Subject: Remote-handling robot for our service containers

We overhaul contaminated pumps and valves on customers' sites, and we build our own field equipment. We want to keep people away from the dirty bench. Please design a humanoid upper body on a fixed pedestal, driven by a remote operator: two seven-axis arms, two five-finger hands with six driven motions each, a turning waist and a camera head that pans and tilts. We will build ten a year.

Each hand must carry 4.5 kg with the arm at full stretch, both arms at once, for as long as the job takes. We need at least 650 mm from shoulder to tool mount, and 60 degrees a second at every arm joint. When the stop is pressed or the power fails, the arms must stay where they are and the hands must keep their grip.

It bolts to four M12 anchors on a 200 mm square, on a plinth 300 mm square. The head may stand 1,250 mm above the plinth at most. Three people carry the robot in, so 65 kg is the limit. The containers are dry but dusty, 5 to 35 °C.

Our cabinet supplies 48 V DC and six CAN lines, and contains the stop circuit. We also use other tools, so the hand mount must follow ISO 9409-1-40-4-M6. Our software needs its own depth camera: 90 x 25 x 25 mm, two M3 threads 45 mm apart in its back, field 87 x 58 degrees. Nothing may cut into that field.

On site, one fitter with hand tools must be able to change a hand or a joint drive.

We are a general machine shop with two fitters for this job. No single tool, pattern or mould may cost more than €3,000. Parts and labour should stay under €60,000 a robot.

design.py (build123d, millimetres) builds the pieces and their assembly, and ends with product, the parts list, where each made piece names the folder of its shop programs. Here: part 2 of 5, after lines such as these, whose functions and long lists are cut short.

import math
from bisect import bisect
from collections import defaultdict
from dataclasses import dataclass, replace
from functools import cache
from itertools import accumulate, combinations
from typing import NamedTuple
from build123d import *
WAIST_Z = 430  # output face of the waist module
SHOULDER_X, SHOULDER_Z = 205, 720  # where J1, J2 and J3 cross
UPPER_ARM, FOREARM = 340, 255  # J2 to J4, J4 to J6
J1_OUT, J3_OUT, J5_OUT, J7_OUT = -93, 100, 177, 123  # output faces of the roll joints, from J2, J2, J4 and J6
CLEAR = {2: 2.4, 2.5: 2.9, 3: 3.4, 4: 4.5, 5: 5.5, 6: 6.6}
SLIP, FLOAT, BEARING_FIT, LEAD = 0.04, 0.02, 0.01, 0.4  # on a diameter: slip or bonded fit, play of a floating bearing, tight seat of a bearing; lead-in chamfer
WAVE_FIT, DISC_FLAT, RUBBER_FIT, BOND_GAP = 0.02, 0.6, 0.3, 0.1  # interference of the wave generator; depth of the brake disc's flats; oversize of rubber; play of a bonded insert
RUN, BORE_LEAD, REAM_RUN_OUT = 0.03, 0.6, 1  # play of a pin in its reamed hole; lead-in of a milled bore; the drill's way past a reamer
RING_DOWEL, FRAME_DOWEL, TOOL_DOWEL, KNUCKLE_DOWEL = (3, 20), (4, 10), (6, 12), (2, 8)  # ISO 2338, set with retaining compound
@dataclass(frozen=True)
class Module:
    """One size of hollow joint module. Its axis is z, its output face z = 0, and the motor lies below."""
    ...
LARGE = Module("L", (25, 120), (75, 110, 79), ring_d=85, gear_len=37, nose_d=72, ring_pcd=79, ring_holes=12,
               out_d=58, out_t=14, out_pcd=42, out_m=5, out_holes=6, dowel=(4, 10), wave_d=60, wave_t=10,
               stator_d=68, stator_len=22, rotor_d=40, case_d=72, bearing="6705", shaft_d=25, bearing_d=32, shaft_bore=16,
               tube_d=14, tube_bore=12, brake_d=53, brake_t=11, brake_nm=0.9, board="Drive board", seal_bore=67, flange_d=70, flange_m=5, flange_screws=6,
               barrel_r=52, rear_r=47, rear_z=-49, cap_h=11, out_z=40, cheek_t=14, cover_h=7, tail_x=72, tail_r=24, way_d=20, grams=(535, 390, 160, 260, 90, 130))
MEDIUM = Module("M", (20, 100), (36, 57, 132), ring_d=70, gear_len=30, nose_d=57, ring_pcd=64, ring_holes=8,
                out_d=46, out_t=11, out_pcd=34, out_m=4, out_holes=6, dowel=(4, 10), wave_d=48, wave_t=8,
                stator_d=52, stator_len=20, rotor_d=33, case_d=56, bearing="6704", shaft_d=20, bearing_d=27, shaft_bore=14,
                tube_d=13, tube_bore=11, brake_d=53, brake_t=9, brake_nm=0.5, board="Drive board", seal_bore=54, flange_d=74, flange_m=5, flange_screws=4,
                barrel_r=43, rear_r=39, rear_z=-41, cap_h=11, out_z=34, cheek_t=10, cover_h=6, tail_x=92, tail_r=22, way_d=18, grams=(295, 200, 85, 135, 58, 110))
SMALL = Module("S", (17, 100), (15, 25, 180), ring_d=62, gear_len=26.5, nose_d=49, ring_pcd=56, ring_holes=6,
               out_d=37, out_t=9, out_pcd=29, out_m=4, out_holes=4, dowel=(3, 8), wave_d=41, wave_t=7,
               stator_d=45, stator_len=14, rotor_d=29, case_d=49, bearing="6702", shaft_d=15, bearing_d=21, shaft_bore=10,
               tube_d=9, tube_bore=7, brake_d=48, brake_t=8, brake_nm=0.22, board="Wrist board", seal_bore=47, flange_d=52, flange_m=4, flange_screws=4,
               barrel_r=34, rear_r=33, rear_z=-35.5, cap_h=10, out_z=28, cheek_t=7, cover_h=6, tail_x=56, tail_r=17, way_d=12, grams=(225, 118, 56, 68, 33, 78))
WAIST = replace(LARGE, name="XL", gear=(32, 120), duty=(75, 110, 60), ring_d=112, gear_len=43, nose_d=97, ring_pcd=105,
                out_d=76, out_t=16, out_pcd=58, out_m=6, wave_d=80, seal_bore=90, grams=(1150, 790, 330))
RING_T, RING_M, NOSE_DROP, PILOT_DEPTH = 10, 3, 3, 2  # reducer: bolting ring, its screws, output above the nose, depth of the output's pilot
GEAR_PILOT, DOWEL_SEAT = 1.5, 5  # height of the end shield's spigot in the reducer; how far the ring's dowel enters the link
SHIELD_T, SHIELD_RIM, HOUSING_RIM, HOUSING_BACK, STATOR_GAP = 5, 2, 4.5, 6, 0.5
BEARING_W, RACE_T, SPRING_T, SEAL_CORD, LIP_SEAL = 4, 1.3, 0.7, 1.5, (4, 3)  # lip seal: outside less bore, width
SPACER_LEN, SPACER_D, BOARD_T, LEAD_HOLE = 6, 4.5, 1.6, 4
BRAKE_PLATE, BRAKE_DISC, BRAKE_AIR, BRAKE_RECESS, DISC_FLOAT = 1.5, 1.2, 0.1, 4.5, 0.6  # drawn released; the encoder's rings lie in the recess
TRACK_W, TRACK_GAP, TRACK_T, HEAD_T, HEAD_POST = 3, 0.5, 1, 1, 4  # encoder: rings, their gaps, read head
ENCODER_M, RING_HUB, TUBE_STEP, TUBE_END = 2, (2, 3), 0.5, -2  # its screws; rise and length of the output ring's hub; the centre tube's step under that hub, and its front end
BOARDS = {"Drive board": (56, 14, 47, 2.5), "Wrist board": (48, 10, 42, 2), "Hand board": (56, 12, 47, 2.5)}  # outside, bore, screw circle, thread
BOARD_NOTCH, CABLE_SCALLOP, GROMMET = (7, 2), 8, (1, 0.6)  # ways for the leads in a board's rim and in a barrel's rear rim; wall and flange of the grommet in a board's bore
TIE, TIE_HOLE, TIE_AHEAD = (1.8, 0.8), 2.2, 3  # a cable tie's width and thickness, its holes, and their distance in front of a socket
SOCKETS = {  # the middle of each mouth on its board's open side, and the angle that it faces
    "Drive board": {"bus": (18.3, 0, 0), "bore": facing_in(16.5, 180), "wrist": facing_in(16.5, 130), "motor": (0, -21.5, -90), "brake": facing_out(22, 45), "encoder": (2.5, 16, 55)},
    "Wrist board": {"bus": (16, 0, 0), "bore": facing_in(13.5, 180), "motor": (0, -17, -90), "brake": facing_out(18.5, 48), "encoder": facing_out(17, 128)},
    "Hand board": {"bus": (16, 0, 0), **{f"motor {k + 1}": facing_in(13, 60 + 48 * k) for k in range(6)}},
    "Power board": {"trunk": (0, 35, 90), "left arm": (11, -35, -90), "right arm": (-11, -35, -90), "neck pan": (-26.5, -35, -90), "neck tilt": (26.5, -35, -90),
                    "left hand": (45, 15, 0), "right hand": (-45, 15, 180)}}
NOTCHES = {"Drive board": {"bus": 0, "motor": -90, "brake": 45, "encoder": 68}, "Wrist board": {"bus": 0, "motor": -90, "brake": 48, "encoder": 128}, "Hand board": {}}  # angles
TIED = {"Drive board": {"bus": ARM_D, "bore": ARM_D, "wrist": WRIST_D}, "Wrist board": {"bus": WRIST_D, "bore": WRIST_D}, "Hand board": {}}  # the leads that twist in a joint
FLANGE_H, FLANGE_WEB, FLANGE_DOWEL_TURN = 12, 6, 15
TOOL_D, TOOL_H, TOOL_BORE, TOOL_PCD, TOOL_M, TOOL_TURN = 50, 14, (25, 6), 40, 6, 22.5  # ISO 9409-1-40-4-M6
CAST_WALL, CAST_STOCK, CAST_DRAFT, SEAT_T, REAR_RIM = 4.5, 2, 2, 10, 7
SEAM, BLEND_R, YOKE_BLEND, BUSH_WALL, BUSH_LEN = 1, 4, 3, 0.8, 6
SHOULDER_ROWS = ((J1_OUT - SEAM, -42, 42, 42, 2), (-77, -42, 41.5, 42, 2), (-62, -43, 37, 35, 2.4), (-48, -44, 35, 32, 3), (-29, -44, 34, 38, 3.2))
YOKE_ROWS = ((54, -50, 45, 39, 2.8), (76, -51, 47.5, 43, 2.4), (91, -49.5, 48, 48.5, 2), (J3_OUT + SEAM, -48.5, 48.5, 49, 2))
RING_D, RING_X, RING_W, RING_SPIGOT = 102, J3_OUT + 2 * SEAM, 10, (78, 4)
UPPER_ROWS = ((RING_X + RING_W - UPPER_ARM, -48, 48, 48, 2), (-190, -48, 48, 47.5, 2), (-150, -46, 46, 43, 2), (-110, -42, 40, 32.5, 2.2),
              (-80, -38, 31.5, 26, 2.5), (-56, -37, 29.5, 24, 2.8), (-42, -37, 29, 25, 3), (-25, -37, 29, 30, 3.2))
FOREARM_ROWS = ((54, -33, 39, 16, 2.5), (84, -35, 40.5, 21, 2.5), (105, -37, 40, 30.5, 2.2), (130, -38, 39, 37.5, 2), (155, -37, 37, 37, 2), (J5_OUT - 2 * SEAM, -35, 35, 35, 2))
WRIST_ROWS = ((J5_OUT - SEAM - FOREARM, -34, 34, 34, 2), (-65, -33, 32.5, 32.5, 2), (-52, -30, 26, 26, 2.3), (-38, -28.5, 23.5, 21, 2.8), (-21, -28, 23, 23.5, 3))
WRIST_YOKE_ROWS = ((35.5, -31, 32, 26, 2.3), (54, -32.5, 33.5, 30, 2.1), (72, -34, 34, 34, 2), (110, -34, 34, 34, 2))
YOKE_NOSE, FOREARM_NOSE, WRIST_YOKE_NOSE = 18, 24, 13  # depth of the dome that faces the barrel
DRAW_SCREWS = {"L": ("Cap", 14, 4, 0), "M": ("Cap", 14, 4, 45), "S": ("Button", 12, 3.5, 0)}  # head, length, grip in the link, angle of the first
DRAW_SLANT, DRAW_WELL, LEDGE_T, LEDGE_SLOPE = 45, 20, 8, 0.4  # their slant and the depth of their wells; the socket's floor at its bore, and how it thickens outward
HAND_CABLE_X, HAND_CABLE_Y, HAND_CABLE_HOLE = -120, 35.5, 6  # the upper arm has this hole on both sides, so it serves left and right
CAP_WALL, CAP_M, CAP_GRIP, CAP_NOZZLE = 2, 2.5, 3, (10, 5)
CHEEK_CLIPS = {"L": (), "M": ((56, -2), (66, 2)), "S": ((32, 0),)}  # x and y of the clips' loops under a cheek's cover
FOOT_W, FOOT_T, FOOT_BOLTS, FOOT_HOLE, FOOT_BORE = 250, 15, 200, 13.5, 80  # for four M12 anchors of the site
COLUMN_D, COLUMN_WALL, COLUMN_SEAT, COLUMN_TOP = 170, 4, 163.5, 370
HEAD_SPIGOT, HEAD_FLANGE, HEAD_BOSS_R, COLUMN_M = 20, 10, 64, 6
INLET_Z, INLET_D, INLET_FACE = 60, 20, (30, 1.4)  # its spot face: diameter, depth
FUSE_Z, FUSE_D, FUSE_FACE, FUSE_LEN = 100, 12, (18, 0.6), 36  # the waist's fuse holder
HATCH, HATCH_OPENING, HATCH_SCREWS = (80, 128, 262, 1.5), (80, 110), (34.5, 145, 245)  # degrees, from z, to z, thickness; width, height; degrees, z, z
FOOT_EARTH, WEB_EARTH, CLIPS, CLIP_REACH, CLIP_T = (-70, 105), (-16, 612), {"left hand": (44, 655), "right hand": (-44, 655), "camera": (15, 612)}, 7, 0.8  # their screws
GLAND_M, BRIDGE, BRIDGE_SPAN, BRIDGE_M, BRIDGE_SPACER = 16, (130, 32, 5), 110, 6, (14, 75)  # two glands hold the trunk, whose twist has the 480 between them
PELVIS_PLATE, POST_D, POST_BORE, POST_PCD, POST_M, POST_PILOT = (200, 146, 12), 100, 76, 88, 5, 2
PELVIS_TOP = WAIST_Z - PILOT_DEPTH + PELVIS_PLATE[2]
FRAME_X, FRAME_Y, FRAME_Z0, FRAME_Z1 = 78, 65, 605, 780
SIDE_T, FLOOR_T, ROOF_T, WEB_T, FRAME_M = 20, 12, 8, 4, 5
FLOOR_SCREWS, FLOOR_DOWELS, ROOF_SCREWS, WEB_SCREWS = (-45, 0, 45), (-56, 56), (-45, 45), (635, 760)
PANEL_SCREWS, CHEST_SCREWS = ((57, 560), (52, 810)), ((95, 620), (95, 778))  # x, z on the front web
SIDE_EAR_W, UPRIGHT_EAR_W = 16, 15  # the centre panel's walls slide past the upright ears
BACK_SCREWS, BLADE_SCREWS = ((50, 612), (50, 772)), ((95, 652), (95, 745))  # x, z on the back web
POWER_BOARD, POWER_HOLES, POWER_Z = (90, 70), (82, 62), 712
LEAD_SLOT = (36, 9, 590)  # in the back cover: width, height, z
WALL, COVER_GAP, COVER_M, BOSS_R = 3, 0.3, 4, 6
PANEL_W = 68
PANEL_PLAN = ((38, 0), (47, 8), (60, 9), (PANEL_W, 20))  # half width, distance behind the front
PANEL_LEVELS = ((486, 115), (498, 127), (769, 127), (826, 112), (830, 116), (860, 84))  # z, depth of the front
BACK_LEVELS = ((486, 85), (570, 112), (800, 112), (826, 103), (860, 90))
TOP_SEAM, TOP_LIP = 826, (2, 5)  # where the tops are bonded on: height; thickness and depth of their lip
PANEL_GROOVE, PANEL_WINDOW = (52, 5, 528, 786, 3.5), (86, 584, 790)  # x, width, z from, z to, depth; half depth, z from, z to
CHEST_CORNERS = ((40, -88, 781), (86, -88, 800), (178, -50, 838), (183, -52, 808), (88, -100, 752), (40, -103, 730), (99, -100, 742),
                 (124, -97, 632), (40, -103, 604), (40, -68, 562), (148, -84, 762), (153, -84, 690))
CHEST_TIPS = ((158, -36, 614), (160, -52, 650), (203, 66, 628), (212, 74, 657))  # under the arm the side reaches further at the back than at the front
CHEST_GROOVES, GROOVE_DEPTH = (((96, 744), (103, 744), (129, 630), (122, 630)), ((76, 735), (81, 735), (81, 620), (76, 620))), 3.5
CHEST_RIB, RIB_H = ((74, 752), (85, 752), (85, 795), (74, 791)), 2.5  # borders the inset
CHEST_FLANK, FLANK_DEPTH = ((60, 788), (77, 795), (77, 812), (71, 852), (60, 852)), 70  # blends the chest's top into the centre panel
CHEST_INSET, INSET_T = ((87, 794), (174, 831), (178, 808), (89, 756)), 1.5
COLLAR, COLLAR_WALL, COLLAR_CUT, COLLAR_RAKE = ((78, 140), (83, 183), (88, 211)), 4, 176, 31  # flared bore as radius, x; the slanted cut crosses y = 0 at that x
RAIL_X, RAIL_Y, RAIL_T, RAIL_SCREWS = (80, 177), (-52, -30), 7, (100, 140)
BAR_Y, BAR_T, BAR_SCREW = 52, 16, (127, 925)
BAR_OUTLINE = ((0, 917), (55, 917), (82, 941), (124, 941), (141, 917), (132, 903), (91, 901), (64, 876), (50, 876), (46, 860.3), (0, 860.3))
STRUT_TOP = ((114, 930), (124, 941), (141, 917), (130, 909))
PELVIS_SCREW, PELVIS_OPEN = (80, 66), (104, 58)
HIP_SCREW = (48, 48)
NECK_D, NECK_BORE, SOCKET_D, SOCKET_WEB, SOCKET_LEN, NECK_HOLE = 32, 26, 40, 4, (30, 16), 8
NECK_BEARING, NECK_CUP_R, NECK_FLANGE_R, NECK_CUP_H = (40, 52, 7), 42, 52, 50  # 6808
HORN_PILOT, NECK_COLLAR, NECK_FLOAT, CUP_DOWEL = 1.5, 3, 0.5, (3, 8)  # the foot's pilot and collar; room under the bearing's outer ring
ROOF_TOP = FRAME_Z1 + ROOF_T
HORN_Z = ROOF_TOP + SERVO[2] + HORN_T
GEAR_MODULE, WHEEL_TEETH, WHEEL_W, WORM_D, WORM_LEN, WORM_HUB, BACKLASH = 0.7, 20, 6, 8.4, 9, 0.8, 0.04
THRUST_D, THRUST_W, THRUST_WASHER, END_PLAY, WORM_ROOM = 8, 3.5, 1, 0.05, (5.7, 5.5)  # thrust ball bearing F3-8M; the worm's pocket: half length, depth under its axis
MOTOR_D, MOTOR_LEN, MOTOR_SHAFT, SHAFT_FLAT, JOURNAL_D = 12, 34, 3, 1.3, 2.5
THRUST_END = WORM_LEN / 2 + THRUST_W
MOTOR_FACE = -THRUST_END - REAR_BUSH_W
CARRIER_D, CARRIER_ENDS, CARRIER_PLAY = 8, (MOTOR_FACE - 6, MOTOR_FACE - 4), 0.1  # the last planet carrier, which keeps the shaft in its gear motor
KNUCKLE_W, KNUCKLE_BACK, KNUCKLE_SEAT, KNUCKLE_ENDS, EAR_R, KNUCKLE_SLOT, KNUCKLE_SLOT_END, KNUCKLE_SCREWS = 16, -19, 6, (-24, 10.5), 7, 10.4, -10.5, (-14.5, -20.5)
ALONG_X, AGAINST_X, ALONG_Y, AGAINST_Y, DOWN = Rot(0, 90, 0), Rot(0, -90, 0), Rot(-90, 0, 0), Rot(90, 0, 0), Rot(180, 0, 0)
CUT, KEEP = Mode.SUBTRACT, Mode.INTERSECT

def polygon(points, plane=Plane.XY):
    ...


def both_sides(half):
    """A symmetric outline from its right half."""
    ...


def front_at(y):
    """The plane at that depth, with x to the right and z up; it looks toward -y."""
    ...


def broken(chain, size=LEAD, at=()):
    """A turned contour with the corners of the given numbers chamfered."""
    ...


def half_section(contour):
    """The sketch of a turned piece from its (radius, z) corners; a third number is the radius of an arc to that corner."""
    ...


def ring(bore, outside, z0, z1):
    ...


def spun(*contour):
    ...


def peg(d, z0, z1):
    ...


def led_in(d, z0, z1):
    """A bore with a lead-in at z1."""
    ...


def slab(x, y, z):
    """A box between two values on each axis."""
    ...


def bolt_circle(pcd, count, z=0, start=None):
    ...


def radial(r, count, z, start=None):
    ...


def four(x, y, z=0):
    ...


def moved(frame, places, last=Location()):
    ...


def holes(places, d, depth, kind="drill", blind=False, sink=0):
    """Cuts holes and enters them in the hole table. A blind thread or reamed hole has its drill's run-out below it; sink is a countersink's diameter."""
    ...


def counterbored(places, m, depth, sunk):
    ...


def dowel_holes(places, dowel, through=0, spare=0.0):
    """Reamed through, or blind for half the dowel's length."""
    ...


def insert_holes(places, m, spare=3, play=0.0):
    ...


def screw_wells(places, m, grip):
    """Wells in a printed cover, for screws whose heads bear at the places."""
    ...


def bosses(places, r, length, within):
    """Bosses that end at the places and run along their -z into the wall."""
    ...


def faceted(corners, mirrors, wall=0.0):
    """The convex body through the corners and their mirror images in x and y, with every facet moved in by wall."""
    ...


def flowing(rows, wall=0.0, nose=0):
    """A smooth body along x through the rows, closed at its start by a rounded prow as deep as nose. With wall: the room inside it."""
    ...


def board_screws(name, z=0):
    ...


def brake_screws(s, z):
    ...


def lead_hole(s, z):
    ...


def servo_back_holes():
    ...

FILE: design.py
def make_fuse_holder():
    """Its thread points to -z; the cap unscrews from outside."""
    r = FUSE_D / 2
    with BuildPart() as holder:
        revolve(half_section([(0, 6 - FUSE_LEN), (r - 0.7, 6 - FUSE_LEN), (r - 0.7, -11), (r, -11), (r, 0), (r + 2, 0), (r + 2, 3), (r + 0.5, 3), (r, 12), (0, 12)]), Axis.Z)
        add([slab((-2.4, 2.4), (y - 0.4, y + 0.4), (-FUSE_LEN, 7 - FUSE_LEN)) for y in (-3, 3)])
    return holder.part


def make_finger_motor():
    with BuildPart() as motor:
        add(ALONG_X * spun((0, MOTOR_FACE - MOTOR_LEN), (5, MOTOR_FACE - MOTOR_LEN), (5, MOTOR_FACE - MOTOR_LEN + 4), ((MOTOR_D - SLIP) / 2, MOTOR_FACE - MOTOR_LEN + 4), ((MOTOR_D - SLIP) / 2, MOTOR_FACE),
                           (MOTOR_SHAFT / 2 + 0.02, MOTOR_FACE), (MOTOR_SHAFT / 2 + 0.02, CARRIER_ENDS[0]), (0, CARRIER_ENDS[0])))
        add(ALONG_X * peg(CARRIER_D + 2 * CARRIER_PLAY, CARRIER_ENDS[0] - CARRIER_PLAY, CARRIER_ENDS[1] + CARRIER_PLAY), mode=CUT)
    return motor.part


def make_finger_motor_shaft():
    """With a flat toward +x, as the worm has; the round journal at its tip passes under that flat."""
    with BuildPart() as shaft:
        add([peg(CARRIER_D, *CARRIER_ENDS), peg(MOTOR_SHAFT, CARRIER_ENDS[1], THRUST_END - 0.3), peg(JOURNAL_D, 0, KNUCKLE_ENDS[1])])
        add(slab((SHAFT_FLAT, 2), (-2, 2), (-WORM_LEN / 2 - 0.5, KNUCKLE_ENDS[1])), mode=CUT)
    return shaft.part


def make_thrust_race(turns):
    """One half of a worm's thrust bearing, from the worm's end outward; the washer that turns carries the balls and their cage."""
    a, b, t = MOTOR_SHAFT / 2, THRUST_D / 2, THRUST_WASHER
    with BuildPart() as race:
        if turns:
            revolve(half_section([(a, 0), (b - 0.1, 0), (b - 0.1, t), (b - 0.4, t), (b - 0.4, THRUST_W - t - 0.03), (a + 0.4, THRUST_W - t - 0.03), (a + 0.4, t), (a, t)]), Axis.Z)
        else:
            revolve(ring(MOTOR_SHAFT + 0.2, THRUST_D, THRUST_W - t, THRUST_W), Axis.Z)
    return race.part


# ================================================================ joint modules
def ring_screws(s, z, tack=False):
    """The reducer's bolt circle: two screws hold the module together, the others hold it in its link."""
    return [at for k, at in enumerate(bolt_circle(s.ring_pcd, s.ring_holes, z)) if (k % (s.ring_holes // 2) == 0) == tack]


def ring_dowel(s, z):
    return Pos(s.ring_pcd / 2, 0, z)


def output_dowel(s, z):
    return Pos(-s.out_pcd / 2, 0, z)


def seat_holes(s, frame, depth, blind=False):
    """The threads and the dowel hole of a module's seat."""
    holes(moved(frame, ring_screws(s, s.seat)), RING_M, depth, "tap", blind)
    at, d = frame * ring_dowel(s, s.seat), RING_DOWEL[0] + RUN
    holes([at], d, DOWEL_SEAT + 0.5, "ream", blind=True)
    add(at * peg(d, -DOWEL_SEAT - 0.5 - REAM_RUN_OUT, 0), mode=CUT)  # reamed to the drill's depth


def motor_housing_contour(s):
    rim, top, bore, seat, lip = (s.ring_d - SLIP) / 2, s.gear_back - SHIELD_RIM, s.stator_d / 2, (s.bearing_d + FLOAT) / 2, s.bearing_d / 2 - RACE_T
    step, spring = s.floor + STATOR_GAP + 3, s.floor - BEARING_W - SPRING_T
    return broken([(lip, s.back), (s.case_d / 2, s.back), (s.case_d / 2, s.seat), (rim, s.seat), (rim, top), (bore, top), (bore, step), (bore - 0.8, step),
                   (bore - 0.8, s.floor), (seat, s.floor), (seat, spring), (lip, spring)], at=(1, 3, 5, 9))


def make_motor_housing(s):
    with BuildPart() as housing:
        revolve(half_section(motor_housing_contour(s)), Axis.Z)
        holes([*ring_screws(s, s.gear_back - SHIELD_RIM), ring_dowel(s, s.gear_back - SHIELD_RIM)], CLEAR[RING_M], HOUSING_RIM)
        holes(ring_screws(s, s.gear_back - SHIELD_RIM, tack=True), RING_M, HOUSING_RIM, "tap")
        holes(brake_screws(s, s.back), BOARDS[s.board][3], 5.2, "tap", blind=True)
        holes([lead_hole(s, s.back) * DOWN], LEAD_HOLE, HOUSING_BACK)
    return housing.part


def end_shield_contour(s):
    """One spigot centres it in the motor housing, the other centres the reducer on it."""
    rim, spigot, seat, top = (s.ring_d - SLIP) / 2, (s.stator_d - SLIP) / 2, (s.bearing_d + FLOAT) / 2, s.gear_back
    low, shoulder, pilot, cup, lip = top - SHIELD_T, top - SHIELD_T + BEARING_W, (s.pilot_d - FLOAT) / 2, s.wave_d / 2 + 1, s.bearing_d / 2 - RACE_T
    return broken([(seat, low), (spigot, low), (spigot, top - SHIELD_RIM), (rim, top - SHIELD_RIM), (rim, top), (pilot, top), (pilot, top + GEAR_PILOT), (cup, top + GEAR_PILOT), (cup, top),
                   (lip, top), (lip, shoulder), (seat, shoulder)], at=(0, 1, 3, 6))


def make_end_shield(s):
    with BuildPart() as shield:
        revolve(half_section(end_shield_contour(s)), Axis.Z)
        holes([*bolt_circle(s.ring_pcd, s.ring_holes, s.gear_back), ring_dowel(s, s.gear_back)], CLEAR[RING_M], SHIELD_RIM)
    return shield.part


def rotor_shaft_seats(s):
    """Diameter, from z, to z: for the encoder ring; for the brake disc; for the bearings with the rotor between them; for the wave generator."""
    end, hub, step = s.brake_back + TRACK_T + 0.3, s.brake_back + BRAKE_RECESS - 0.3, s.back - BRAKE_PLATE - BRAKE_AIR + DISC_FLOAT
    return ((s.shaft_d - 3 - FLOAT, end, hub), (s.shaft_d - 1 - SLIP, hub, step), (s.shaft_d + BEARING_FIT, step, s.gear_back - SHIELD_T + BEARING_W),
            (s.shaft_d + WAVE_FIT, s.gear_back + 0.5, s.gear_back + 0.5 + s.wave_t))


def rotor_shaft_contour(s, stock=0.0):
    """stock stands on the two seats that are ground. A collar between them stops the front bearing and the wave generator; the nose holds the lip seal."""
    (rear, end, hub), (disc, _, step), (seat, _, shoulder), (front, stop, top) = rotor_shaft_seats(s)
    a, rear, disc, seat, collar, front, seal = s.shaft_bore / 2, rear / 2, disc / 2, seat / 2 + stock, s.shaft_d / 2 + 1.2, front / 2 + stock, (s.tube_d + LIP_SEAL[0]) / 2
    return [(a, end), (rear - 0.3, end), (rear, end + 0.3), (rear, hub), (disc - 0.3, hub), (disc, hub + 0.3), (disc, step), (seat - 0.3 - stock, step), (seat, step + 0.3 + stock), (seat, shoulder),
            (collar, shoulder), (collar, stop), (front, stop), (front, top - LEAD - stock), (front - LEAD - stock, top), (seal + 0.3, top), (seal, top - 0.3), (seal, top - LIP_SEAL[1]), (a, top - LIP_SEAL[1])]


def disc_flats(s):
    """Half the width across the shaft's flats."""
    return rotor_shaft_seats(s)[1][0] / 2 - DISC_FLAT


def make_rotor_shaft(s):
    d, hub, step = rotor_shaft_seats(s)[1]
    with BuildPart() as shaft:
        revolve(half_section(rotor_shaft_contour(s)), Axis.Z)
        add([slab((way * disc_flats(s), way * d), (-d, d), (hub, step)) for way in (1, -1)], mode=CUT)
    return shaft.part


def centre_tube_contour(s, stock=0.0):
    """stock stands on the outside, which is ground for the lip seal and the reducer's bore. The ring's seat is smaller, so the set screw's mark passes the seal."""
    a, b, seat, end, step = s.tube_bore / 2, s.tube_d / 2 + stock, (s.tube_d - TUBE_STEP - FLOAT) / 2, s.brake_back - RING_HUB[1], s.brake_back + TRACK_T
    return [(a + 0.25, end), (seat - 0.2, end), (seat, end + 0.4), (seat, step), (b - 0.1 - stock, step), (b, step + 0.3 + 3 * stock), (b, TUBE_END - 0.3 - stock), (b - 0.3 - stock, TUBE_END),
            (a, TUBE_END), (a, end + 0.43)]


def make_centre_tube(s):
    """Stays in the reducer's output and turns with it, carries its encoder ring against the step, and keeps the cables off the rotor."""
    with BuildPart() as tube:
        revolve(half_section(centre_tube_contour(s)), Axis.Z)
    return tube.part


def tie_at(board, socket):
    x, y, facing = SOCKETS[board][socket]
    return Pos(x, y, 0) * Rot(0, 0, facing) * Pos(TIE_AHEAD, 0, 0)


def tie_holes(board):
    return [tie_at(board, socket) * Pos(0, way * (d + 0.2 + TIE[1]) / 2, 0) for socket, d in TIED[board].items() for way in (1, -1)]


def make_round_board(name):
    outside, bore, _, m = BOARDS[name]
    with BuildPart() as board:
        with BuildSketch():
            Circle(outside / 2)
            Circle(bore / 2, mode=CUT)
            for angle in NOTCHES[name].values():
                with PolarLocations(outside / 2, 1, angle):
                    RectangleRounded(2 * BOARD_NOTCH[1], BOARD_NOTCH[0], 1.5, mode=CUT)
            for at in tie_holes(name):
                with Locations(at):
                    Circle(TIE_HOLE / 2, mode=CUT)
            with Locations(*board_screws(name)):
                Circle((m + 0.2) / 2, mode=CUT)
        extrude(amount=BOARD_T)
    return board.part


def flange_bevel(s):
    """The flange's edge is bevelled square to the slanted screws."""
    return s.flange_m + 0.5


def draw_screws(s, out):
    """Places on the slanted screws, so far out from the corner of the socket."""
    return moved(Location(), bolt_circle(s.flange_d, s.flange_screws, FLANGE_H, DRAW_SCREWS[s.name][3]), Rot(0, DRAW_SLANT, 0) * Pos(0, 0, out))


def flange_dowel_r(s):
    return (s.flange_d - s.dowel[0]) / 2 - flange_bevel(s) - 1.5


def flange_dowel(s):
    return bolt_circle(2 * flange_dowel_r(s), 1, FLANGE_H, FLANGE_DOWEL_TURN)


def output_flange_contour(s):
    r, pilot, way, bevel = (s.flange_d - SLIP) / 2, (s.out_d + SLIP) / 2, s.way_d / 2, flange_bevel(s)
    return broken([(pilot, -PILOT_DEPTH), (r, -PILOT_DEPTH), (r, FLANGE_H - bevel), (r - bevel, FLANGE_H), (way, FLANGE_H), (way, 0), (pilot, 0)], at=(0, 4, 5))


def make_output_flange(s):
    (_, length, grip, _), sunk = DRAW_SCREWS[s.name], flange_bevel(s) * math.cos(math.radians(DRAW_SLANT))
    with BuildPart() as flange:
        revolve(half_section(output_flange_contour(s)), Axis.Z)
        counterbored(bolt_circle(s.out_pcd, s.out_holes, FLANGE_H), s.out_m, FLANGE_H, FLANGE_H - FLANGE_WEB)
        dowel_holes([output_dowel(s, 0) * DOWN], s.dowel, spare=0.5)
        dowel_holes(flange_dowel(s), s.dowel)
        holes(draw_screws(s, -sunk), s.flange_m, math.ceil(length - grip - sunk + 0.5), "tap", blind=True)
    return flange.part


def tool_flange_contour():
    r, pilot, way, bore, floor = (TOOL_D - SLIP) / 2, (SMALL.out_d + SLIP) / 2, SMALL.way_d / 2, TOOL_BORE[0] / 2, TOOL_H - TOOL_BORE[1]
    return broken([(pilot, -PILOT_DEPTH), (r, -PILOT_DEPTH), (r, TOOL_H), (bore, TOOL_H), (bore, floor), (way, floor), (way, 0), (pilot, 0)], at=(0, 2, 3))


def tool_screws(z):
    return bolt_circle(TOOL_PCD, 4, z, TOOL_TURN)


def tool_dowel(z):
    return bolt_circle(TOOL_PCD, 1, z, TOOL_TURN + 45)


def make_tool_flange():
    with BuildPart() as flange:
        revolve(half_section(tool_flange_contour()), Axis.Z)
        counterbored(bolt_circle(SMALL.out_pcd, SMALL.out_holes, TOOL_H), SMALL.out_m, TOOL_H, TOOL_H - FLANGE_WEB)
        dowel_holes([output_dowel(SMALL, 0) * DOWN], SMALL.dowel, spare=0.5)
        holes(tool_screws(TOOL_H), TOOL_M, 9.5, "tap", blind=True)
        holes(tool_dowel(TOOL_H), TOOL_DOWEL[0], TOOL_DOWEL[1] / 2, "ream", blind=True)
    return flange.part


# ================================================================ arm links: sand castings, parted at y = 0
class Link(NamedTuple):
    """A link has a barrel or a cheek about its own z, and a round mouth on x: a module's seat, or a socket for an output flange."""
    rows: tuple
    nose: float  # 0 on a link with a barrel
    pitch: Module
    roll: Module
    roll_at: Location  # the roll module's frame
    seats: bool
    blend: float = BLEND_R  # where the body meets the barrel or cheek

    mouth_x = property(lambda k: k.rows[-1 if k.nose else 0][0])
    mouth_z = property(lambda k: (k.roll_at.inverse() * Pos(k.mouth_x, 0, 0)).position.Z)


SHOULDER = Link(SHOULDER_ROWS, 0, LARGE, LARGE, Pos(J1_OUT, 0, 0) * ALONG_X, False)
SHOULDER_YOKE = Link(YOKE_ROWS, YOKE_NOSE, LARGE, MEDIUM, Pos(J3_OUT, 0, 0) * AGAINST_X, False, YOKE_BLEND)  # its cheek bears the loaded arm's 74 N m with 25 MPa
UPPER = Link(UPPER_ROWS, 0, MEDIUM, MEDIUM, Pos(J3_OUT - UPPER_ARM, 0, 0) * AGAINST_X, True)
FORE = Link(FOREARM_ROWS, FOREARM_NOSE, MEDIUM, SMALL, Pos(J5_OUT, 0, 0) * ALONG_X, True, 0)
WRIST = Link(WRIST_ROWS, 0, SMALL, SMALL, Pos(J5_OUT - FOREARM, 0, 0) * ALONG_X, False)
WRIST_YOKE = Link(WRIST_YOKE_ROWS, WRIST_YOKE_NOSE, SMALL, SMALL, Pos(J7_OUT, 0, 0) * ALONG_X, True, 0)


def cheek_outline(s, z, inset=0.0):
    """A disc over the barrel, drawn out to a round tail on the link."""
    a, b = s.barrel_r - inset, s.tail_r - inset
    cos = (a - b) / s.tail_x
    sin = math.sqrt(1 - cos * cos)
    with BuildSketch(Plane.XY.offset(z)) as outline:
        with BuildLine():
            ThreePointArc((a * cos, a * sin), (-a, 0), (a * cos, -a * sin))
            ThreePointArc((s.tail_x + b * cos, -b * sin), (s.tail_x + b, 0), (s.tail_x + b * cos, b * sin))
            for way in (1, -1):
                Line((a * cos, way * a * sin), (s.tail_x + b * cos, way * b * sin))
        make_face()
    return outline.sketch


def drafted(z0, z1, reach=60):
    """A slice across a link, from z0 to z1 at the parting plane and thinner to both sides."""
    drop = reach * math.tan(math.radians(CAST_DRAFT))
    with BuildPart() as wedge:
        extrude(polygon([(0, z0), (reach, z0 + drop), (reach, z1 - drop), (0, z1), (-reach, z1 - drop), (-reach, z0 + drop)], Plane.YZ), 300, both=True)
    return wedge.part


def link_outside(link, stock=0.0):
    """The link's skin; stock stands on the faces of the barrel or cheek that are milled."""
    s = link.pitch
    with BuildPart() as skin:
        if link.nose:
            extrude(cheek_outline(s, s.out_z - PILOT_DEPTH), PILOT_DEPTH + s.cheek_t + stock)
            add(drafted(s.out_z - PILOT_DEPTH, s.out_z + s.cheek_t + (stock or 5)), mode=KEEP)
        else:
            top, waist = s.out_z - NOSE_DROP + stock, s.out_z + s.seat - 4
            add(spun((0, s.rear_z - stock), *([(s.rear_r, s.rear_z - stock)] if stock else []), (s.rear_r, s.rear_z), (s.barrel_r, waist, -((waist - s.rear_z) ** 2 / (s.barrel_r - s.rear_r) + s.barrel_r - s.rear_r) / 2), (s.barrel_r, top), (0, top)))
            add(drafted(s.rear_z - (stock or 5), s.out_z - NOSE_DROP + (stock or 5)), mode=KEEP)
        add(flowing(link.rows, 0, link.nose))
        if link.blend:
            fillet(skin.edges(Select.NEW), link.blend)
        if link.nose:  # the pad that runs over the barrel is milled flat
            face = s.out_z - PILOT_DEPTH
            add(peg(2 * s.barrel_r - SEAM, face - 10, s.out_z + 1) & drafted(face - (stock + 1 if stock else 5), 100))
            if not stock:
                add(peg(2 * (s.barrel_r + SEAM), face - 10, face), mode=CUT)
    return skin.part


def link_core(link, past=1.0):
    """The hollow as cast, which runs out of each opening by past."""
    s, roll, z = link.pitch, link.roll, link.mouth_z
    with BuildPart() as core:
        add(flowing(link.rows, CAST_WALL, link.nose))
        if link.seats:
            bore, throat, inner = roll.ring_d / 2 - CAST_STOCK, roll.throat_d / 2 - CAST_STOCK, roll.seat - SEAT_T
            add(link.roll_at * spun((0, inner), (60, inner - 4), (60, 30), (0, 30)), mode=CUT)
            add(link.roll_at * spun((0, inner - 5), (throat, inner - 5), (throat, roll.seat + CAST_STOCK), (bore, roll.seat + CAST_STOCK + 2), (bore, z + past), (0, z + past)))
        else:
            bore, inner = flange_dowel_r(roll) - roll.dowel[0] / 2 - 3, FLANGE_H + LEDGE_T
            add(link.roll_at * spun((0, inner), (bore - 1, inner), (60, inner + LEDGE_SLOPE * (60 - bore)), (60, -30), (0, -30)), mode=CUT)
            add(link.roll_at * spun((0, z - past), (roll.flange_d / 2 - 3.5, z - past), (roll.flange_d / 2 - 3.5, FLANGE_H - CAST_STOCK - 1), (bore, FLANGE_H - CAST_STOCK), (bore, inner + 2), (0, inner + 2)))
        if link.nose:
            r, top = s.way_d / 2, s.out_z + s.cheek_t
            add(Pos(s.tail_x, 0, 0) * spun((0, 10), (r + 0.5, 10), (r + 0.5, top - BUSH_LEN - 3), (r - 1.5, top - BUSH_LEN - 1), (r - 1.5, top + past), (0, top + past)))
        else:
            seat, top, room, rim = s.out_z + s.seat, s.out_z - NOSE_DROP + past, s.barrel_r - CAST_WALL, s.rear_r - REAR_RIM - CAST_STOCK
            bore, throat = s.ring_d / 2 - CAST_STOCK, s.throat_d / 2 - CAST_STOCK
            add(peg(2 * s.barrel_r - 2, seat - SEAT_T - 1.5, 60), mode=CUT)
            add(spun((0, s.rear_z - past), (rim, s.rear_z - past), (rim, s.rear_z + 8), (room - 1.5, s.rear_z + 11), (room - 0.3, seat - SEAT_T - 2), (throat, seat - SEAT_T),
                     (throat, seat + CAST_STOCK), (bore, seat + CAST_STOCK + 2), (bore, top), (0, top)))
            add(Pos(-s.case_d / 2 - 1.5, 0, 0) * peg(CABLE_SCALLOP, s.rear_z - past, s.rear_z + 13))
    return core.part


def link_bores(link):
    """The bores that are machined: (frame, diameter, from z, to z, whether it is a fit). Each opens toward its frame's +z, a fit with a lead-in."""
    s, roll, z = link.pitch, link.roll, link.mouth_z
    if link.seats:
        top = z - RING_SPIGOT[1] - 0.5 if link is UPPER else z
        bores = [(link.roll_at, RING_SPIGOT[0], top, z, True)] if link is UPPER else []
        bores += [(link.roll_at, roll.ring_d, roll.seat, top, True), (link.roll_at, roll.throat_d, roll.seat - SEAT_T - 5, roll.seat, False)]
    else:
        bores = [(link.roll_at * DOWN, roll.flange_d, -FLANGE_H, -z, True)]
    if link.nose:
        return bores + [(DOWN, s.out_d + SLIP, -s.out_z, PILOT_DEPTH - s.out_z, True)]
    seat = s.out_z + s.seat
    return bores + [(Location(), s.ring_d, seat, s.out_z - NOSE_DROP, True), (Location(), s.throat_d, seat - SEAT_T - 2, seat, False),
                    (DOWN, 2 * (s.rear_r - REAR_RIM), -s.rear_z - 11, -s.rear_z, False)]


def cap_screws(s, z):
    return bolt_circle(2 * s.rear_r - REAR_RIM, 3, z, 0)


def cover_screws(s, z):
    return [*(Rot(0, 0, a) * Pos(s.barrel_r - 7, 0, z) for a in (115, -115)), Pos(s.tail_x + s.tail_r - 6.5, 0, z)]


def cheek_clips(s, z):
    """The screws of the clips that end the twist of a pitch joint's leads; x runs from a screw to its loop."""
    return [Pos(x, y, z) * Rot(0, 0, 90 if y < 0 else -90) * Pos(-CLIP_REACH, 0, 0) for x, y in CHEEK_CLIPS[s.name]]


def hand_cable_entry(way):
    return Pos(HAND_CABLE_X, way * HAND_CABLE_Y, 0) * (ALONG_Y if way > 0 else AGAINST_Y)


def link_holes(link):
    s, roll = link.pitch, link.roll
    if link.seats:
        seat_holes(roll, link.roll_at, SEAT_T + (-0.5 if roll is SMALL else 4), blind=roll is SMALL)
    else:
        grip = DRAW_SCREWS[roll.name][2]
        holes(moved(link.roll_at, draw_screws(roll, grip + DRAW_WELL)), roll.flange_m + 4, DRAW_WELL, "flat", blind=True)
        holes(moved(link.roll_at, draw_screws(roll, grip)), CLEAR[roll.flange_m], grip + CLEAR[roll.flange_m] / 2 + 0.3)
        dowel_holes(moved(link.roll_at, flange_dowel(roll), DOWN), roll.dowel, spare=0.5)
    if link.nose:
        top = s.out_z + s.cheek_t
        holes([Pos(0, 0, top)], s.way_d, s.cheek_t)
        holes([Pos(s.tail_x, 0, top)], s.way_d, BUSH_LEN + 3)
        holes(bolt_circle(s.out_pcd, s.out_holes, top), CLEAR[s.out_m], s.cheek_t)
        dowel_holes([output_dowel(s, top)], s.dowel, s.cheek_t)
        holes(cover_screws(s, top), CAP_M, s.cheek_t + PILOT_DEPTH if s is SMALL else 6, "tap", blind=s is not SMALL)
        for at in cheek_clips(s, top):
            holes([at], 3, 4.5, "tap", blind=True)
    else:
        seat_holes(s, Pos(0, 0, s.out_z), SEAT_T + (-0.5 if s is SMALL else 2), blind=s is SMALL)
        holes(moved(Location(), cap_screws(s, s.rear_z), DOWN), CAP_M, 6, "tap", blind=True)
    if link is UPPER:
        holes([hand_cable_entry(way) * Pos(0, 0, 2.5) for way in (1, -1)], HAND_CABLE_HOLE, 10)


def make_link(link):
    with BuildPart() as casting:
        add(link_outside(link))
        add(link_core(link), mode=CUT)
        add([at * (led_in if fit else peg)(d, z0, z1) for at, d, z0, z1, fit in link_bores(link)], mode=CUT)
        link_holes(link)
    return casting.part


def yellow_ring_contour():
    r, spigot, bore = RING_D / 2, (RING_SPIGOT[0] - SLIP) / 2, MEDIUM.ring_d / 2 + 1
    return broken([(bore, -RING_SPIGOT[1]), (spigot, -RING_SPIGOT[1]), (spigot, 0), (r, 0), (r, RING_W), (r - 4, RING_W), (r - 4, 3), (bore, 3)], 0.8, (1, 3, 4))


def make_yellow_ring():
    with BuildPart() as body:
        revolve(half_section(yellow_ring_contour()), Axis.Z)
    return body.part


def make_joint_cap(s):
    """Closes a barrel over its drive board; z = 0 is the barrel's rear face."""
    r, high, inner = s.rear_r, s.cap_h, s.rear_r - REAR_RIM
    with BuildPart() as cap:
        revolve(half_section([(inner, 0), (r, 0), (r - 14, high, -16), (r / 2 - 1, high), (r / 2 - 2, high - 0.5), (0, high - 0.5),
                              (0, high - CAP_WALL), (r - 14, high - CAP_WALL), (inner, high - CAP_WALL - 2.5)]), Axis.Z)
        screw_wells(cap_screws(s, CAP_GRIP), CAP_M, CAP_GRIP)
        if s is SMALL:  # a scallop for the leads, and the nozzle by which the hand's lead leaves
            add(Pos(-s.case_d / 2 - 1, 0, 0) * peg(CABLE_SCALLOP, 0, CAP_GRIP), mode=CUT)
            add(peg(CAP_NOZZLE[0], high - 1, high + CAP_NOZZLE[1]))
            add([led_in(HAND_CABLE_HOLE, 0, high + CAP_NOZZLE[1]), spun((0, 0), (5, 0), (5, high - CAP_WALL), (HAND_CABLE_HOLE / 2, high - 1), (0, high - 1))], mode=CUT)
    return cap.part


def make_cheek_cover(s):
    """Covers the output screws and the cables on their way into the next link; z = 0 is the cheek's face."""
    high = s.cover_h
    with BuildPart() as cover:
        extrude(cheek_outline(s, 0), high)
        fillet(cover.edges().group_by(Axis.Z)[-1], high - 1)
        with BuildPart(mode=Mode.PRIVATE) as room:
            extrude(cheek_outline(s, 0, CAP_WALL), high - 1.6)
            fillet(room.edges().group_by(Axis.Z)[-1], high - 2.5)
            add([at * peg(9, 0, high) for at in cover_screws(s, 0)], mode=CUT)
        add(room.part, mode=CUT)
        screw_wells(cover_screws(s, CAP_GRIP), CAP_M, CAP_GRIP)
    return cover.part


# ================================================================ pedestal and chest frame
def bridge_screws(z):
    return bolt_circle(BRIDGE_SPAN, 2, z, 0)


def make_foot():
    with BuildPart() as foot:
        with BuildSketch():
            RectangleRounded(FOOT_W, FOOT_W, 20)
            Circle(FOOT_BORE / 2, mode=CUT)
            with GridLocations(FOOT_BOLTS, FOOT_BOLTS, 2, 2):
                Circle(FOOT_HOLE / 2, mode=CUT)
        extrude(amount=FOOT_T)
        holes([Pos(*FOOT_EARTH, FOOT_T)], 4, 7, "tap", blind=True)
        holes(bridge_screws(FOOT_T), BRIDGE_M, FOOT_T, "tap")
    return foot.part


def make_trunk_bridge():
    """Stands on two spacers in the column and carries the trunk's lower gland."""
    with BuildPart() as bridge:
        with BuildSketch():
            RectangleRounded(*BRIDGE[:2], 8)
        extrude(amount=BRIDGE[2])
        holes(bridge_screws(BRIDGE[2]), CLEAR[BRIDGE_M], BRIDGE[2])
        holes([Pos(0, 0, BRIDGE[2])], GLAND_M, BRIDGE[2], "tap")
    return bridge.part


def column_screws(r):
    return radial(r, 6, COLUMN_TOP - HEAD_SPIGOT / 2)


def hatch_screws(r):
    return [radial(r, 1, z, 90 + way * HATCH_SCREWS[0])[0] for way in (1, -1) for z in HATCH_SCREWS[1:]]


INLET_AT, PLUG_AT = Pos(0, COLUMN_D / 2 - INLET_FACE[1], INLET_Z) * ALONG_Y, Pos(290, 560, 0) * Rot(0, 0, 180)
FUSE_AT = Pos(0, COLUMN_D / 2 - FUSE_FACE[1], FUSE_Z) * ALONG_Y

def column_contour():
    bore, r, seat, step = COLUMN_D / 2 - COLUMN_WALL, COLUMN_D / 2, COLUMN_SEAT / 2, COLUMN_TOP - HEAD_SPIGOT - 2
    return broken([(bore, FOOT_T), (r, FOOT_T), (r, COLUMN_TOP), (seat, COLUMN_TOP), (seat, step), (bore, step)], 0.8, (3,))


def make_column():
    with BuildPart() as column:
        revolve(half_section(column_contour()), Axis.Z)
        holes(column_screws(COLUMN_D / 2), CLEAR[COLUMN_M], COLUMN_WALL + 1)
        for at, d, face in ((INLET_AT, INLET_D, INLET_FACE), (FUSE_AT, FUSE_D, FUSE_FACE)):
            add(at * peg(face[0], 0, 5), mode=CUT)
            holes([at], d + 0.5, COLUMN_WALL + 2)
        with BuildSketch(front_at(0)):
            with Locations((0, (HATCH[1] + HATCH[2]) / 2)):
                RectangleRounded(*HATCH_OPENING, 12)
        extrude(amount=-COLUMN_D, mode=CUT)
        holes(hatch_screws(COLUMN_D / 2), COVER_M, COLUMN_WALL + 0.5, "tap")
    return column.part


def make_hatch():
    """Behind it a hand reaches the inlet's nut, the trunk's gland and the plugs of the waist's board."""
    wide, z0, z1, thick = HATCH
    with BuildPart() as hatch:
        revolve(Rot(0, 0, 90 - wide / 2) * ring(COLUMN_D, COLUMN_D + 2 * thick, z0, z1), Axis.Z, wide)
        holes(hatch_screws(COLUMN_D / 2 + thick), CLEAR[COVER_M], thick + 0.5)
    return hatch.part


def column_head_contour():
    spigot, seat, low, top = (COLUMN_SEAT - 0.3) / 2, WAIST_Z + WAIST.seat, COLUMN_TOP - HEAD_SPIGOT, COLUMN_TOP + HEAD_FLANGE
    return broken([(spigot - 10, low), (spigot, low), (spigot, COLUMN_TOP), (COLUMN_D / 2, COLUMN_TOP), (COLUMN_D / 2, top), (HEAD_BOSS_R, top), (HEAD_BOSS_R, seat + 12), (WAIST.ring_d / 2, seat + 12),
                   (WAIST.ring_d / 2, seat), (WAIST.throat_d / 2, seat), (WAIST.throat_d / 2, seat - 14), (spigot - 10, seat - 14)], 0.8, (1, 4, 6, 7))


def make_column_head():
    with BuildPart() as head:
        revolve(half_section(column_head_contour()), Axis.Z)
        seat_holes(WAIST, Pos(0, 0, WAIST_Z), 10, blind=True)
        holes(column_screws(COLUMN_SEAT / 2), COLUMN_M, 11, "tap")
    return head.part


def post_screws(z):
    return bolt_circle(POST_PCD, 6, z, 0)


def post_dowel(z):
    return bolt_circle(POST_PCD, 1, z, 90)


def make_pelvis_plate():
    low, floor = WAIST_Z - PILOT_DEPTH, PELVIS_TOP - POST_PILOT
    with BuildPart() as plate:
        with BuildSketch(Plane.XY.offset(low)):
            RectangleRounded(*PELVIS_PLATE[:2], 12)
            with GridLocations(150, 0, 2, 1):
                RectangleRounded(30, 96, 10, mode=CUT)
        extrude(amount=PELVIS_PLATE[2])
        add([DOWN * led_in(WAIST.out_d + SLIP, -WAIST_Z, -low), led_in(POST_D, floor, PELVIS_TOP)], mode=CUT)
        holes([Pos(0, 0, floor)], WAIST.way_d, floor - low)
        holes(bolt_circle(WAIST.out_pcd, WAIST.out_holes, floor), CLEAR[WAIST.out_m], floor - low)
        dowel_holes([output_dowel(WAIST, floor), *post_dowel(floor)], FRAME_DOWEL, floor - low)
        holes(moved(Location(), post_screws(low), DOWN), CLEAR[POST_M], PELVIS_PLATE[2], sink=2.24 * POST_M)
        holes(four(*PELVIS_SCREW, PELVIS_TOP) + four(*HIP_SCREW, PELVIS_TOP), COVER_M, PELVIS_PLATE[2], "tap")
    return plate.part


POST_ENDS = (PELVIS_TOP - POST_PILOT, FRAME_Z0 - FLOOR_T + POST_PILOT)


def waist_post_contour():
    a, b = POST_BORE / 2, (POST_D - 0.1) / 2
    return broken([(a, POST_ENDS[0]), (b, POST_ENDS[0]), (b, POST_ENDS[1]), (a, POST_ENDS[1])], 0.6, (1, 2))


def make_waist_post():
    with BuildPart() as post:
        revolve(half_section(waist_post_contour()), Axis.Z)
        for z, way in zip(POST_ENDS, (DOWN, Location())):
            holes(moved(Location(), post_screws(z), way), POST_M, 12, "tap", blind=True)
            dowel_holes(moved(Location(), post_dowel(z), way), FRAME_DOWEL)
    return post.part


def frame_screws(ys, z, sides=(1, -1)):
    return [Pos(side * (FRAME_X - SIDE_T / 2), y, z) for side in sides for y in ys]


def web_screws(y, sides=(1, -1)):
    return [Pos(side * (FRAME_X - SIDE_T / 2), y, z) * (ALONG_Y if y > 0 else AGAINST_Y) for side in sides for z in WEB_SCREWS]


def on_web(spots, y, way, sides=(1, -1)):
    return [Pos(side * x, y, z) * way for side in sides for x, z in spots]


def make_chest_floor():
    low = FRAME_Z0 - FLOOR_T
    with BuildPart() as plate:
        with BuildSketch(Plane.XY.offset(low)):
            RectangleRounded(2 * FRAME_X, 2 * FRAME_Y, 4)
        extrude(amount=FLOOR_T)
        add(DOWN * led_in(POST_D, -low - POST_PILOT, -low), mode=CUT)
        holes(post_screws(FRAME_Z0), CLEAR[POST_M], FLOOR_T)
        holes([Pos(0, 0, FRAME_Z0)], GLAND_M, FLOOR_T - POST_PILOT, "tap")
        dowel_holes(post_dowel(FRAME_Z0) + frame_screws(FLOOR_DOWELS, FRAME_Z0), FRAME_DOWEL, FLOOR_T)
        counterbored(moved(Location(), frame_screws(FLOOR_SCREWS, low), DOWN), FRAME_M, FLOOR_T, 5)
    return plate.part


J1_AT = Pos(SHOULDER_X + J1_OUT, 0, SHOULDER_Z) * ALONG_X


def make_shoulder_plate():
    with BuildPart() as plate:
        with BuildSketch(Plane.YZ.offset(FRAME_X - SIDE_T)):
            with Locations((0, (FRAME_Z0 + FRAME_Z1) / 2)):
                Rectangle(2 * FRAME_Y, FRAME_Z1 - FRAME_Z0)
            with Locations((0, FRAME_Z0 + 42)):
                RectangleRounded(88, 40, 12, mode=CUT)
        extrude(amount=SIDE_T)
        face = FRAME_X - SHOULDER_X - J1_OUT
        add([J1_AT * led_in(LARGE.ring_d, LARGE.seat, face), J1_AT * peg(LARGE.throat_d, face - SIDE_T, face)], mode=CUT)
        seat_holes(LARGE, J1_AT, LARGE.seat - face + SIDE_T)
        dowel_holes(moved(Location(), frame_screws(FLOOR_DOWELS, FRAME_Z0, (1,)), DOWN), FRAME_DOWEL)
        edges = moved(Location(), frame_screws(FLOOR_SCREWS, FRAME_Z0, (1,)), DOWN) + frame_screws(ROOF_SCREWS, FRAME_Z1, (1,)) + web_screws(FRAME_Y, (1,)) + web_screws(-FRAME_Y, (1,))
        holes(edges, FRAME_M, 11, "tap", blind=True)
    return plate.part


PAN_AT = Pos(0, 0, HORN_Z)


def neck_cup_screws(z):
    return bolt_circle(NECK_CUP_R + NECK_FLANGE_R + 1, 3, z, 30)


def neck_cup_dowels(z):
    return bolt_circle(NECK_CUP_R + NECK_FLANGE_R + 1, 2, z, 0)


def make_chest_roof():
    with BuildPart() as plate:
        with BuildSketch(Plane.XY.offset(FRAME_Z1)):
            RectangleRounded(2 * FRAME_X, 2 * FRAME_Y, 4)
            with Locations((0, -26)):
                Circle(7, mode=CUT)
        extrude(amount=ROOF_T)
        holes(frame_screws(ROOF_SCREWS, ROOF_TOP), CLEAR[FRAME_M], ROOF_T, sink=2.24 * FRAME_M)
        holes(moved(PAN_AT, servo_back_holes(), DOWN), CLEAR[2.5], ROOF_T)
        holes(neck_cup_screws(ROOF_TOP), 3, ROOF_T, "tap")
        dowel_holes(neck_cup_dowels(ROOF_TOP), CUP_DOWEL, ROOF_T)
    return plate.part


def web_outline(y, ears):
    """A web across the frame, with an ear for each cover screw that lies outside it."""
    with BuildSketch(front_at(y)) as outline:
        with Locations((0, (FRAME_Z0 - FLOOR_T + ROOF_TOP) / 2)):
            RectangleRounded(2 * FRAME_X, ROOF_TOP - FRAME_Z0 + FLOOR_T, 4)
        for x, z in ears:
            for side in (1, -1):
                if x > FRAME_X or not FRAME_Z0 < z < FRAME_Z1:
                    with Locations((side * x, z)):
                        SlotCenterPoint((-side * 15, 0) if x > FRAME_X else (0, math.copysign(25, SHOULDER_Z - z)), (0, 0), SIDE_EAR_W if x > FRAME_X else UPRIGHT_EAR_W)
    return outline.sketch


def make_front_web():
    with BuildPart() as web:
        extrude(web_outline(-FRAME_Y, PANEL_SCREWS + CHEST_SCREWS), WEB_T)
        with BuildSketch(front_at(-FRAME_Y)):
            with Locations((0, 690)):
                RectangleRounded(84, 130, 20)
        extrude(amount=WEB_T, mode=CUT)
        holes(web_screws(-FRAME_Y - WEB_T), CLEAR[FRAME_M], WEB_T)
        holes(on_web(PANEL_SCREWS + CHEST_SCREWS, -FRAME_Y - WEB_T, AGAINST_Y), CLEAR[COVER_M], WEB_T)
    return web.part


POWER_AT = Pos(0, FRAME_Y + WEB_T + SPACER_LEN, POWER_Z) * ALONG_Y


def power_screws(z):
    return four(POWER_HOLES[0] / 2, POWER_HOLES[1] / 2, z)


def clip_at(name):
    """A cable clip on the back web: x runs from its screw to its loop."""
    x, z = CLIPS[name]
    return Pos(x, FRAME_Y + WEB_T, z) * ALONG_Y * Rot(0, 0, 0 if name == "left hand" else 180)


FOOT_EARTH_AT, WEB_EARTH_AT = Pos(*FOOT_EARTH, FOOT_T) * Rot(0, 0, 90), Pos(WEB_EARTH[0], FRAME_Y + WEB_T, WEB_EARTH[1]) * ALONG_Y * Rot(0, 0, 90)


def make_back_web():
    y = FRAME_Y + WEB_T
    with BuildPart() as web:
        extrude(web_outline(y, BLADE_SCREWS), WEB_T)
        with BuildSketch(front_at(y)):
            with Locations((0, 645)):
                RectangleRounded(70, 44, 12)
            with Locations((0, 765)):
                SlotOverall(60, 18)
        extrude(amount=WEB_T, mode=CUT)
        holes(web_screws(y), CLEAR[FRAME_M], WEB_T)
        holes(on_web(BACK_SCREWS + BLADE_SCREWS, y, ALONG_Y), COVER_M, WEB_T, "tap")
        holes(moved(POWER_AT, power_screws(-SPACER_LEN)), 2.5, WEB_T, "tap")
        holes(list(map(clip_at, CLIPS)), 3, WEB_T, "tap")
        holes([WEB_EARTH_AT], 4, WEB_T, "tap")
    return web.part


def make_power_board():
    with BuildPart() as board:
        with BuildSketch():
            Rectangle(*POWER_BOARD)
            with Locations(*power_screws(0)):
                Circle(1.35, mode=CUT)
            for name, (x, y, facing) in SOCKETS["Power board"].items():  # for the sockets' pegs
                behind, apart = (6.6, (-6.3, 6.3)) if name == "trunk" else (6.6, (-4.2, 4.2)) if "arm" in name else (4.6, (0,))
                with Locations(*(Pos(x, y) * Rot(0, 0, facing) * Pos(-behind, v) for v in apart)):
                    Circle(1.5, mode=CUT)
        extrude(amount=BOARD_T)
    return board.part


# ================================================================ covers
def spine_outline(z, depth, wall, back):
    front = [(x - wall * (k + 1) / len(PANEL_PLAN), behind - depth + wall * 1.15) for k, (x, behind) in enumerate(PANEL_PLAN)]
    return polygon(both_sides([*front, (PANEL_W - wall, back)]), Plane.XY.offset(z))


@cache
def spine(levels, wall=0.0):
    """The upright box in the middle of the chest, from its front to a little behind y = 0."""
    ends = {0: wall, len(levels) - 1: -wall}
    with BuildPart() as body:
        loft([spine_outline(z + ends.get(k, 0), depth, wall, 10 + wall) for k, (z, depth) in enumerate(levels)], ruled=True)
    return body.part


def spine_shell(levels, z0=400, z1=TOP_SEAM):
    with BuildPart() as shell:
        add(spine(levels))
        add(spine(levels, WALL), mode=CUT)
        add(slab((-100, 100), (-150, -COVER_GAP / 2), (z0, z1)), mode=KEEP)
        add(slab((-100, 100), (-PANEL_WINDOW[0], 20), PANEL_WINDOW[1:]), mode=CUT)
        add([peg(NECK_D + 4, 840, 900), peg(POST_D + 4, 470, 520)], mode=CUT)
    return shell.part


def make_spine_top(levels):
    """The top of the centre panel or of the back cover, with a lip that goes into it."""
    (thick, deep), depth = TOP_LIP, dict(levels)[TOP_SEAM]
    with BuildPart() as top:
        add(spine_shell(levels, TOP_SEAM, 900))
        for wall, high in ((1.5, thick), (WALL + COVER_GAP, -deep)):
            extrude(spine_outline(TOP_SEAM, depth, wall, -2) - spine_outline(TOP_SEAM, depth, WALL + thick, 0), high, dir=(0, 0, 1))
    return top.part


def make_centre_panel():
    x, width, z0, z1, depth = PANEL_GROOVE
    seats = on_web(PANEL_SCREWS, -FRAME_Y - WEB_T, ALONG_Y)
    with BuildPart() as panel:
        add(spine_shell(PANEL_LEVELS))
        for side in (1, -1):
            floor = PANEL_PLAN[2][1] - PANEL_LEVELS[1][1] + depth
            add(slab((side * (x - width / 2 - 2), side * (x + width / 2 + 2)), (floor - 2, floor + 4), (z0 - 2, z1 + 2)) & Pos(0, 1, 0) * spine(PANEL_LEVELS))
            add(slab((side * (x - width / 2), side * (x + width / 2)), (-140, floor), (z0, z1)), mode=CUT)
        bosses(seats, BOSS_R, 70, Pos(0, 2.5, 0) * spine(PANEL_LEVELS))
        insert_holes(seats, COVER_M)
    return panel.part


def back_wells(spots, sides=(1, -1)):
    return on_web(spots, FRAME_Y + WEB_T + 6, ALONG_Y, sides)


def make_back_cover():
    about = Rot(0, 0, 180)
    with BuildPart() as cover:
        add(about * spine_shell(BACK_LEVELS))
        bosses(on_web(BACK_SCREWS, FRAME_Y + WEB_T, AGAINST_Y), BOSS_R + 1, 70, about * Pos(0, 1, 0) * spine(BACK_LEVELS))
        screw_wells(back_wells(BACK_SCREWS), COVER_M, 6)
        with BuildSketch(front_at(130)):
            with Locations((0, POWER_Z)), GridLocations(0, 14, 1, 6):
                SlotOverall(60, 5)  # vents
            with Locations((0, LEAD_SLOT[2])):
                SlotOverall(*LEAD_SLOT[:2])  # the leads of both hands, the camera's and the earth strap leave here
        extrude(amount=30, mode=CUT)
    return cover.part


def chest(wall=0.0):
    return faceted(CHEST_CORNERS + tuple((x, -y, z) for x, y, z in CHEST_CORNERS) + CHEST_TIPS, "", wall)


def chest_skin(outline, depth):
    """The outer skin of the chest's front within an outline."""
    with BuildPart() as skin:
        extrude(polygon(outline, front_at(-20)), 120)
        add(Pos(0, depth, 0) * chest(), mode=CUT)
    return skin.part


def chest_side(way):
    """The front (-1) or back (1) half of the left side of the chest, with its half of the shoulder's collar."""
    arm, (inner, mouth) = Pos(0, 0, SHOULDER_Z) * ALONG_X, (COLLAR[0], COLLAR[-1])
    tube = arm * spun((0, inner[1]), *((r + COLLAR_WALL, x) for r, x in COLLAR), (0, mouth[1]))
    with BuildPart() as collar:
        add(tube)
        split(bisect_by=Plane((COLLAR_CUT, 0, 0), z_dir=(math.cos(math.radians(COLLAR_RAKE)), -math.sin(math.radians(COLLAR_RAKE)), 0)), keep=Keep.BOTTOM)
    with BuildPart() as shell:
        add([chest(), collar.part])
        add(chest(WALL) - tube, mode=CUT)
        add(arm * spun((0, inner[1] - 5), (inner[0], inner[1] - 5), *COLLAR[1:], (mouth[0], 250), (0, 250)), mode=CUT)
        add(slab((PANEL_W + COVER_GAP, 250), (way * COVER_GAP / 2, way * 150), (500, 900)), mode=KEEP)
    return shell.part


def on_shoulder(x, y, up=0.0):
    """A place on the sloping top of the chest's left side."""
    (x0, _, z0), (x1, _, z1) = CHEST_CORNERS[0], CHEST_CORNERS[2]
    return Pos(x, y, z0 + (z1 - z0) * (x - x0) / (x1 - x0)) * Rot(0, -math.degrees(math.atan2(z1 - z0, x1 - x0)), 0) * Pos(0, 0, up)


def rail_screws(up=0.0):
    return [on_shoulder(x, sum(RAIL_Y) / 2, up) for x in RAIL_SCREWS]


def make_chest_front(side):
    seats = on_web(CHEST_SCREWS, -FRAME_Y - WEB_T, ALONG_Y, (1,))
    with BuildPart() as shell:
        add(chest_side(-1))
        bosses(seats, BOSS_R, 50, chest(2.2))
        add([at * peg(10, -9, -1) for at in rail_screws()])
        for groove in CHEST_GROOVES:
            backing = [(x + dx, z + dz) for (x, z), dx, dz in zip(groove, (-2, 2, 2, -2), (2, 2, -2, -2))]
            add(chest_skin(backing, GROOVE_DEPTH + 2) & chest(1))
            add(chest_skin(groove, GROOVE_DEPTH), mode=CUT)
        add(chest_skin(CHEST_INSET, INSET_T), mode=CUT)
        add(chest_skin(CHEST_RIB, 1.5) & Pos(0, -RIB_H, 0) * chest())
        add(extrude(polygon(CHEST_FLANK, front_at(-COVER_GAP / 2)), FLANK_DEPTH, mode=Mode.PRIVATE) & slab((PANEL_W + COVER_GAP, 100), (-100, 0), (700, 900)))
        insert_holes(seats, COVER_M)
        insert_holes(rail_screws(), 3)
        if side < 0:
            mirror(about=Plane.YZ, mode=Mode.REPLACE)
    return shell.part


def make_chest_inset(side):
    with BuildPart() as inset:
        extrude(offset(polygon(CHEST_INSET, front_at(-20)), -COVER_GAP, kind=Kind.INTERSECTION, mode=Mode.PRIVATE), 120)
        add(chest(), mode=KEEP)
        add(Pos(0, INSET_T, 0) * chest(), mode=CUT)
        if side < 0:
            mirror(about=Plane.YZ, mode=Mode.REPLACE)
    return inset.part


def make_chest_back(side):
    with BuildPart() as shell:
        add(chest_side(1))
        bosses(on_web(BLADE_SCREWS, FRAME_Y + WEB_T, AGAINST_Y, (1,)), BOSS_R + 1, 50, chest(1))
        screw_wells(back_wells(BLADE_SCREWS, (1,)), COVER_M, 6)
        if side < 0:
            mirror(about=Plane.YZ, mode=Mode.REPLACE)
    return shell.part


def make_shoulder_frame(side):
    """A rail on the chest's top, and the strut from its outer end up to the yoke bar."""
    length = (on_shoulder(RAIL_X[1], 0).position - on_shoulder(RAIL_X[0], 0).position).length
    at = on_shoulder(RAIL_X[0], 0)
    foot = [(at * Pos(x, y, RAIL_T)).position for x in (length - 22, length) for y in RAIL_Y]
    with BuildPart() as frame:
        add(faceted(tuple(tuple(round(v, 2) for v in p) for p in foot) + tuple((x, y, z) for x, z in STRUT_TOP for y in (BAR_Y - 12, BAR_Y)), ""))
        add(at * slab((0, length), RAIL_Y, (0, RAIL_T + 0.5)))
        screw_wells(rail_screws(4), 3, 4)
        insert_holes(on_web([BAR_SCREW], BAR_Y, ALONG_Y, (1,)), 3, play=BOND_GAP)
        if side < 0:
            mirror(about=Plane.YZ, mode=Mode.REPLACE)
    return frame.part


def make_yoke_bar():
    with BuildPart() as bar:
        extrude(polygon(both_sides(BAR_OUTLINE), front_at(BAR_Y + BAR_T)), BAR_T)
        chamfer(bar.edges().group_by(Axis.Y)[-1], 3)
        screw_wells(on_web([BAR_SCREW], BAR_Y + 8, ALONG_Y), 3, 8)
    return bar.part
